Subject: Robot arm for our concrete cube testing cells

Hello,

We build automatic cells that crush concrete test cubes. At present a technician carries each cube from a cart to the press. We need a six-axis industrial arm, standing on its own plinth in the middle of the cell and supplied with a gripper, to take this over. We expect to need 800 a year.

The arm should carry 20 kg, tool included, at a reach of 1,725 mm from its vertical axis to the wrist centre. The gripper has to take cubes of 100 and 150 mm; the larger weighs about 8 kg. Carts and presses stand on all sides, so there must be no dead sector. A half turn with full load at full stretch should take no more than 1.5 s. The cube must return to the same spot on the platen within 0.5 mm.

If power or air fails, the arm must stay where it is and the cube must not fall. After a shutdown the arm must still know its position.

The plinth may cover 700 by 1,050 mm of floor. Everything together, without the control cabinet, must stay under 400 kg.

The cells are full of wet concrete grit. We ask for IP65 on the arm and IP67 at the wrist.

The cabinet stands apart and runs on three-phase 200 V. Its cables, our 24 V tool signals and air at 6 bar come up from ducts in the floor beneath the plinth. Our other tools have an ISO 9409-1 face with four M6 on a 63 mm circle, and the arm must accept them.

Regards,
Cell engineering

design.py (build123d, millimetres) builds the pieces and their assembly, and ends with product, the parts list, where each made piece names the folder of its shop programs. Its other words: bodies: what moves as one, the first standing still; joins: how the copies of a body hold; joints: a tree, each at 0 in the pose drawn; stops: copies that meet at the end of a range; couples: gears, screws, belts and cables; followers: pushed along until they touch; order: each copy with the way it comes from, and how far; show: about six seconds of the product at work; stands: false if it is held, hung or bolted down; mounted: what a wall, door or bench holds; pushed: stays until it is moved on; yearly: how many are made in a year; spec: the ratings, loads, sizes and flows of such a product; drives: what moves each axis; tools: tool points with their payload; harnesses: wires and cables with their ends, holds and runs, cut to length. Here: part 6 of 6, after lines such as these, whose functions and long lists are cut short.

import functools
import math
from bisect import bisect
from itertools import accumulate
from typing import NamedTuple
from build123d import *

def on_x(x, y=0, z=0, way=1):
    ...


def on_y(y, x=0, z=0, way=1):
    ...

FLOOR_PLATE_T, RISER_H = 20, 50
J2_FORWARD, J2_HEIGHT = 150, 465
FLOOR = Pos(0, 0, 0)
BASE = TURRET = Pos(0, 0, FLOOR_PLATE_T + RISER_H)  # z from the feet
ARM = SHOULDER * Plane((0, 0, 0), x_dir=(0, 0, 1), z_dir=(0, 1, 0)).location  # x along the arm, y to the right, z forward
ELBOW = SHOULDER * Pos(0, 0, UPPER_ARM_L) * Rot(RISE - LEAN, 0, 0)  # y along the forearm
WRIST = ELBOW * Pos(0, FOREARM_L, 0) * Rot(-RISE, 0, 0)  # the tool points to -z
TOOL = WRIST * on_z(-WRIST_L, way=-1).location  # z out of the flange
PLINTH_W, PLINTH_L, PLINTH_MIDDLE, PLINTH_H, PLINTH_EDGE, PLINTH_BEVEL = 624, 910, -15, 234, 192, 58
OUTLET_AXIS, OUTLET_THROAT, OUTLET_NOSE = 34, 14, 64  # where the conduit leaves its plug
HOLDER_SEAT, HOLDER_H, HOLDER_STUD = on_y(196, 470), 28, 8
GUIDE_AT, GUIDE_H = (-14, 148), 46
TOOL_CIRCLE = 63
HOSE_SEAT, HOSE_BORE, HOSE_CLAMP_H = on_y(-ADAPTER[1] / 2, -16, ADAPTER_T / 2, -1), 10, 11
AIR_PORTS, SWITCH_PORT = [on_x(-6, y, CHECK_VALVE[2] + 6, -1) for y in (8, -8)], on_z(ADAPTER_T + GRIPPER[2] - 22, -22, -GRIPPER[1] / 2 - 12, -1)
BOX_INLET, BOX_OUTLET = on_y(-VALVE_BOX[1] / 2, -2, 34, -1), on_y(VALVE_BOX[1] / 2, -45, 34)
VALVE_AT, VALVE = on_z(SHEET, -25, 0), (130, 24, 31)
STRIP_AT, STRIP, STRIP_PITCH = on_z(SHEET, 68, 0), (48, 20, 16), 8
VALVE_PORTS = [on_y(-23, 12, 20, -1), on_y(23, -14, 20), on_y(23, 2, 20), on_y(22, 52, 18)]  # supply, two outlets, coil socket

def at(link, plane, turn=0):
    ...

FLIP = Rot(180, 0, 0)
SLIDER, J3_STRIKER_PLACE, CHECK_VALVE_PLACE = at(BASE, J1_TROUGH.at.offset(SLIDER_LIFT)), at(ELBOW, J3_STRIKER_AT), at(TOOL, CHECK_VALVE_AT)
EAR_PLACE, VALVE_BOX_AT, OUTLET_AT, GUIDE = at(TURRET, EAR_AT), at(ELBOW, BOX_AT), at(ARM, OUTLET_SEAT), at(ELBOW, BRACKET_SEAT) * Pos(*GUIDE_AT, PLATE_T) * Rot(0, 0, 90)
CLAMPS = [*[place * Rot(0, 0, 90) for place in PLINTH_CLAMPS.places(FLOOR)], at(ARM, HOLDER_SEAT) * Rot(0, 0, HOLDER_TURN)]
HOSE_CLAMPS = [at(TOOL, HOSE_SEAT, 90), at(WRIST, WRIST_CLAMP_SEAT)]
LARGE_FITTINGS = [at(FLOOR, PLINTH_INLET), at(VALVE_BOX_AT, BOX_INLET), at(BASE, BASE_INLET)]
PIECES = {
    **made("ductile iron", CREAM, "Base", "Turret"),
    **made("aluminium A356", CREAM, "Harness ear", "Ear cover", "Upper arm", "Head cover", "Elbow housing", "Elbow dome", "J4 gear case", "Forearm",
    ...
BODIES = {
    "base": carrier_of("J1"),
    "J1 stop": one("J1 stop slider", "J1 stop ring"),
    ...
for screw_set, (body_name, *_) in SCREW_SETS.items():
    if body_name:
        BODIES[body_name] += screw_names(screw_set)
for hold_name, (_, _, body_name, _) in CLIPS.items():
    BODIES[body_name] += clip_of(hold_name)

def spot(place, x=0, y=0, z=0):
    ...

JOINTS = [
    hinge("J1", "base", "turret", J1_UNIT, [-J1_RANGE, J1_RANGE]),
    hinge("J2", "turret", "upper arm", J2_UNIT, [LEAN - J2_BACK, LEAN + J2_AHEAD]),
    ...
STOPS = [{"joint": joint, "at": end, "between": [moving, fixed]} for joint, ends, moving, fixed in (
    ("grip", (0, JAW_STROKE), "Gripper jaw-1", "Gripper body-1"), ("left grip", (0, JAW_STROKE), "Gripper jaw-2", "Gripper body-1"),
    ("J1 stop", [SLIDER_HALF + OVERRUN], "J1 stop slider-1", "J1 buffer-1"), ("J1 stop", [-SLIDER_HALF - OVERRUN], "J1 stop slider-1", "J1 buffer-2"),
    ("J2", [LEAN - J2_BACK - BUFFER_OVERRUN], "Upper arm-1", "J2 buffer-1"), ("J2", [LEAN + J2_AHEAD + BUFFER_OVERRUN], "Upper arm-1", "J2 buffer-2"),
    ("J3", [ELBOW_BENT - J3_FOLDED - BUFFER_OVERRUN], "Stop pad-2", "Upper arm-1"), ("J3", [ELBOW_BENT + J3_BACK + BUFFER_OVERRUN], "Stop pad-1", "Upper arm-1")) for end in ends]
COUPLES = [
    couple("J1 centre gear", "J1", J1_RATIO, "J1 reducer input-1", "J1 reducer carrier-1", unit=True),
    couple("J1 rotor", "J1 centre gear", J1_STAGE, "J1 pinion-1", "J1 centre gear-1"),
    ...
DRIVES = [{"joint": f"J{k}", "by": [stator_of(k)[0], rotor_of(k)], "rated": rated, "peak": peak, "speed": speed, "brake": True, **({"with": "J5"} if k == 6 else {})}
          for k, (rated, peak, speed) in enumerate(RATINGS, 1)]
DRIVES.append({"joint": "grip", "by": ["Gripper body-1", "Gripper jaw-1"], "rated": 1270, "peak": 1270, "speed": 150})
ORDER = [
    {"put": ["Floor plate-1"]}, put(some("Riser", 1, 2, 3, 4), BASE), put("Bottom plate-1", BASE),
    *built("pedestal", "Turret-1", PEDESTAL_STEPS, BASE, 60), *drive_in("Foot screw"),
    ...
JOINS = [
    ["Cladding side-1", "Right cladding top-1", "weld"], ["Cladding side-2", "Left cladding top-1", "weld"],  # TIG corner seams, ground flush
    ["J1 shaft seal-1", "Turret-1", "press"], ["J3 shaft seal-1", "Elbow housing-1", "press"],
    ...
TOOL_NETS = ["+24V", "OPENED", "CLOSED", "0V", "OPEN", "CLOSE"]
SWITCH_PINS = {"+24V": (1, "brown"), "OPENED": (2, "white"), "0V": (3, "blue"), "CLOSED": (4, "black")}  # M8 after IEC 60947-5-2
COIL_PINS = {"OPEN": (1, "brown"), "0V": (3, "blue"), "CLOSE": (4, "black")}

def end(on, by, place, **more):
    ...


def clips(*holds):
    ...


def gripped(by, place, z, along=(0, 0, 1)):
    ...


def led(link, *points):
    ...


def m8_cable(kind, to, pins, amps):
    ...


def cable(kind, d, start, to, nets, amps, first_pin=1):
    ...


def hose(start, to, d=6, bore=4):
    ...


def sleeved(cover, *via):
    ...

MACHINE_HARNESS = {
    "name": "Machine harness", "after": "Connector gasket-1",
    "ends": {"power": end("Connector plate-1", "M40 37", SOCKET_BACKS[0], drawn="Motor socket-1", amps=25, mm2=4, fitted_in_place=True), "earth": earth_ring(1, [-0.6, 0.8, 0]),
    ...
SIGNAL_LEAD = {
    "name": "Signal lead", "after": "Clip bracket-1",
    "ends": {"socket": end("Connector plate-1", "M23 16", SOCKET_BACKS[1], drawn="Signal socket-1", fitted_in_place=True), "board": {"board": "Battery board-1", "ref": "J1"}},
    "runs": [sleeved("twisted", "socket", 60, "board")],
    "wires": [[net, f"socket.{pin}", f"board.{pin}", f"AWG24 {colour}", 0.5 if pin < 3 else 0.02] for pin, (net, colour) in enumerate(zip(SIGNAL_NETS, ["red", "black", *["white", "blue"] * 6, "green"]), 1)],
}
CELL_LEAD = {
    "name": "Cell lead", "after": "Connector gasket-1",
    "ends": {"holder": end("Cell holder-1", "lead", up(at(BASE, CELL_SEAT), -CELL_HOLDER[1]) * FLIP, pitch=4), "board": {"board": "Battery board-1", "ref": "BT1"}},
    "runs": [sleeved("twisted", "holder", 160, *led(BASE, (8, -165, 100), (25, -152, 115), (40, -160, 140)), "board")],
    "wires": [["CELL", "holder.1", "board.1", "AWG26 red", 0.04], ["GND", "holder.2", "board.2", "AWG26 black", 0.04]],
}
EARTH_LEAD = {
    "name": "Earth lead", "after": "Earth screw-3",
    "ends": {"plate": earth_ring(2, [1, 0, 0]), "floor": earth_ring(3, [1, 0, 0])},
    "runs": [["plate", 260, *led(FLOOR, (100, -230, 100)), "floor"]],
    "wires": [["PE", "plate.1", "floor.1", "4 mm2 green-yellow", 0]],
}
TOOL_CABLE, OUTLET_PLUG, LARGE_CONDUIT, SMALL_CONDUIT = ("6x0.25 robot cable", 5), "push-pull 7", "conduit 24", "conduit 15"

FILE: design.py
TOOL_LINES = {
    "name": "Tool lines", "after": "Connector gasket-1",
    "ends": {"cell": {"by": "open", "at": spot(LARGE_FITTINGS[0], 0, 0, FLOOR_PLATE_T / 2 - PLINTH_H), "out": [0, 0, 1]},
             "outlet": end("Upper arm-1", OUTLET_PLUG, OUTLET_AT * Pos(20, 0) * FLIP, drawn="Outlet socket-1", fitted_in_place=True)},
    "holds": {"plinth": gripped("Large conduit fitting-1", LARGE_FITTINGS[0], 20), "tower": gripped("Large conduit fitting-3", LARGE_FITTINGS[2], 20),
              "rear clamp": gripped("Conduit clamp-1", CLAMPS[0], HOLDER_H, (1, 0, 0)), "front clamp": gripped("Conduit clamp-2", CLAMPS[1], HOLDER_H, (1, 0, 0)),
              **clips("tool turret", "tool ear", "tool arm")},
    "runs": [["cell", 245, "plinth"],
             sleeved(LARGE_CONDUIT, "plinth", 350, *led(FLOOR, (172, -232, 325), (215, -160, 305)), "rear clamp", 240, "front clamp", 420, *led(FLOOR, (115, 372, 256)), "tower"),
             sleeved("braid", "tower", 600, *led(BASE, (0, 182, 165), (0, 172, 88), (0, 90, 52), (2, 22, 95), (5, 15, 200), (12, 12, 270), (50, 7, 287)), "tool turret"),
             sleeved("braid", "tool turret", 195, *led(TURRET, (170, 10, 288), (202, 28, 320)), "tool ear"),
             sleeved("braid", "tool ear", 465, *led(TURRET, (200, 108, 450), (165, J2_FORWARD - 15, J2_HEIGHT + 10)), *led(ARM, (60, 140, -18), (130, 140, -12)), "tool arm"),
             ["tool arm", 56, "outlet"]],
    "cables": [cable(*TOOL_CABLE, "cell", "outlet", TOOL_NETS, 0.2), hose("cell", "outlet")],
}
VALVE_PLACE, STRIP_PLACE = at(VALVE_BOX_AT, VALVE_AT), at(VALVE_BOX_AT, STRIP_AT)


def strip_side(side):
    return end("Terminal strip-1", "ferrule", at(STRIP_PLACE, on_y(side * STRIP[1] / 2, 0, STRIP[2] / 2, side)), pitch=STRIP_PITCH)


REAR_CONDUIT = {
    "name": "Rear conduit", "after": "Terminal strip-1",
    "ends": {"outlet": end("Outlet socket-1", OUTLET_PLUG, at(OUTLET_AT, on_x(OUTLET_THROAT, 0, OUTLET_AXIS)), drawn="Outlet plug-1", fitted_in_place=True),
             "air": end("Solenoid valve-1", "fitting", at(VALVE_PLACE, VALVE_PORTS[0])), "strip": strip_side(-1)},
    "holds": {"clamp": gripped("Conduit clamp-3", CLAMPS[2], HOLDER_H, (1, 0, 0)), "box": gripped("Large conduit fitting-2", LARGE_FITTINGS[1], 20)},
    "runs": [sleeved(LARGE_CONDUIT, "outlet", 191, "clamp",
                     1030, *led(FLOOR, (215, -250, 1150), (40, -430, 1290), (-25, -380, 1380)), "box"),  # long enough for all of J3
             ["box", 105, "air"], ["box", 140, "strip"]],
    "cables": [cable(*TOOL_CABLE, "outlet", "strip", TOOL_NETS, 0.2), hose("outlet", "air")],
}
GRIPPER_LINES = {
    "name": "Gripper lines", "after": "Terminal strip-1",
    "ends": {"strip": strip_side(1), "coils": end("Solenoid valve-1", "M8 4", at(VALVE_PLACE, VALVE_PORTS[3])), "switches": end("Gripper body-1", "M8 4", at(TOOL, SWITCH_PORT)),
             **{f"valve {line}": end("Solenoid valve-1", "fitting", at(VALVE_PLACE, port)) for line, port in zip("AB", VALVE_PORTS[1:])},
             **{f"gripper {line}": end("Check valve-1", "fitting", at(CHECK_VALVE_PLACE, port)) for line, port in zip("AB", AIR_PORTS)}},
    "holds": {"box": gripped("Small conduit fitting-1", at(VALVE_BOX_AT, BOX_OUTLET), 16), "guide": gripped("Conduit guide-1", GUIDE, GUIDE_H, (1, 0, 0)),
              "wrist": gripped("Hose clamp-2", HOSE_CLAMPS[1], HOSE_CLAMP_H, (1, 0, 0)), "adapter": gripped("Hose clamp-1", HOSE_CLAMPS[0], HOSE_CLAMP_H, (1, 0, 0))},
    "runs": [["strip", 175, "box"], ["strip", 100, "coils"], ["valve A", 100, "box"], ["valve B", 105, "box"],
             sleeved(SMALL_CONDUIT, "box", 705, *led(ELBOW, (10, 300, 125), (130, 430, 40), (40, 560, 110)), "guide"),  # long enough for all of J4
             sleeved("spiral", "guide", 300, *led(WRIST, (-14, -40, 125), (-18, 35, 90)), "wrist",  # one bow for J5, one loop for J6
                     480, *led(WRIST, (-15, 88, -50), (-30, 150, -115), (-70, 195, -85), (-70, 150, -35), (-35, 85, -55)), "adapter"),
             ["adapter", 75, "gripper A"], ["adapter", 59, "gripper B"], ["adapter", 50, "switches"]],
    "cables": [m8_cable("4x0.25 robot cable", "switches", SWITCH_PINS, 0.05), m8_cable("3x0.25 cable", "coils", COIL_PINS, 0.1),
               *[hose(f"valve {line}", f"gripper {line}", 4, 2.5) for line in "AB"]],
}
HARNESSES = [MACHINE_HARNESS, SIGNAL_LEAD, CELL_LEAD, EARTH_LEAD, TOOL_LINES, REAR_CONDUIT, GRIPPER_LINES]

product = {
    "name": "Six-axis industrial robot arm, 20 kg, with concrete cube gripper",
    "yearly": 800,
    "pieces": PIECES,
    "bodies": BODIES,
    "joins": JOINS,
    "joints": JOINTS,
    "stops": STOPS,
    "couples": COUPLES,
    "followers": [{"joint": "J1 stop", "between": ["J1 stop slider-1", "J1 striker-1"], "pushed": True}],
    "drives": DRIVES,
    "tools": [{"on": "Tool flange-1", "at": spot(TOOL), "payload_kg": 20}],
    "harnesses": HARNESSES,
    "order": ORDER,
    "show": [
        {"move": {"J1": 85, "J2": 35, "J3": 5, "J5": 30, "J6": -85}, "seconds": 1.2},
        {"move": {"J2": 55, "J3": 18, "J5": 37}, "seconds": 0.7},
        {"move": {"grip": 40}, "seconds": 0.4},
        {"move": {"J1": 20, "J2": 20, "J3": 10, "J4": 60, "J5": 50, "J6": 0}, "seconds": 1.1},
        {"move": {"J1": -30, "J2": 65, "J3": 42, "J4": 0, "J5": 23, "J6": 90}, "seconds": 1.2},
        {"move": {"grip": 0}, "seconds": 0.4},
        {"move": {"J1": 0, "J2": 0, "J3": 0, "J5": 0, "J6": 0}, "seconds": 1.1},
    ],
    "stands": False,
    "mounted": ["Floor plate-1"],
    "spec": {
        "grams": 361000,  # 230 kg of arm; estimated: 125 of plinth, 6 of gripper, valve box and conduits
        "volts": 200,  # the air, at 6 bar, runs only in hoses and bought units and is listed under the harnesses
        "mates": [["Tool flange-1", f"PCD {TOOL_CIRCLE}"]],
    },
}
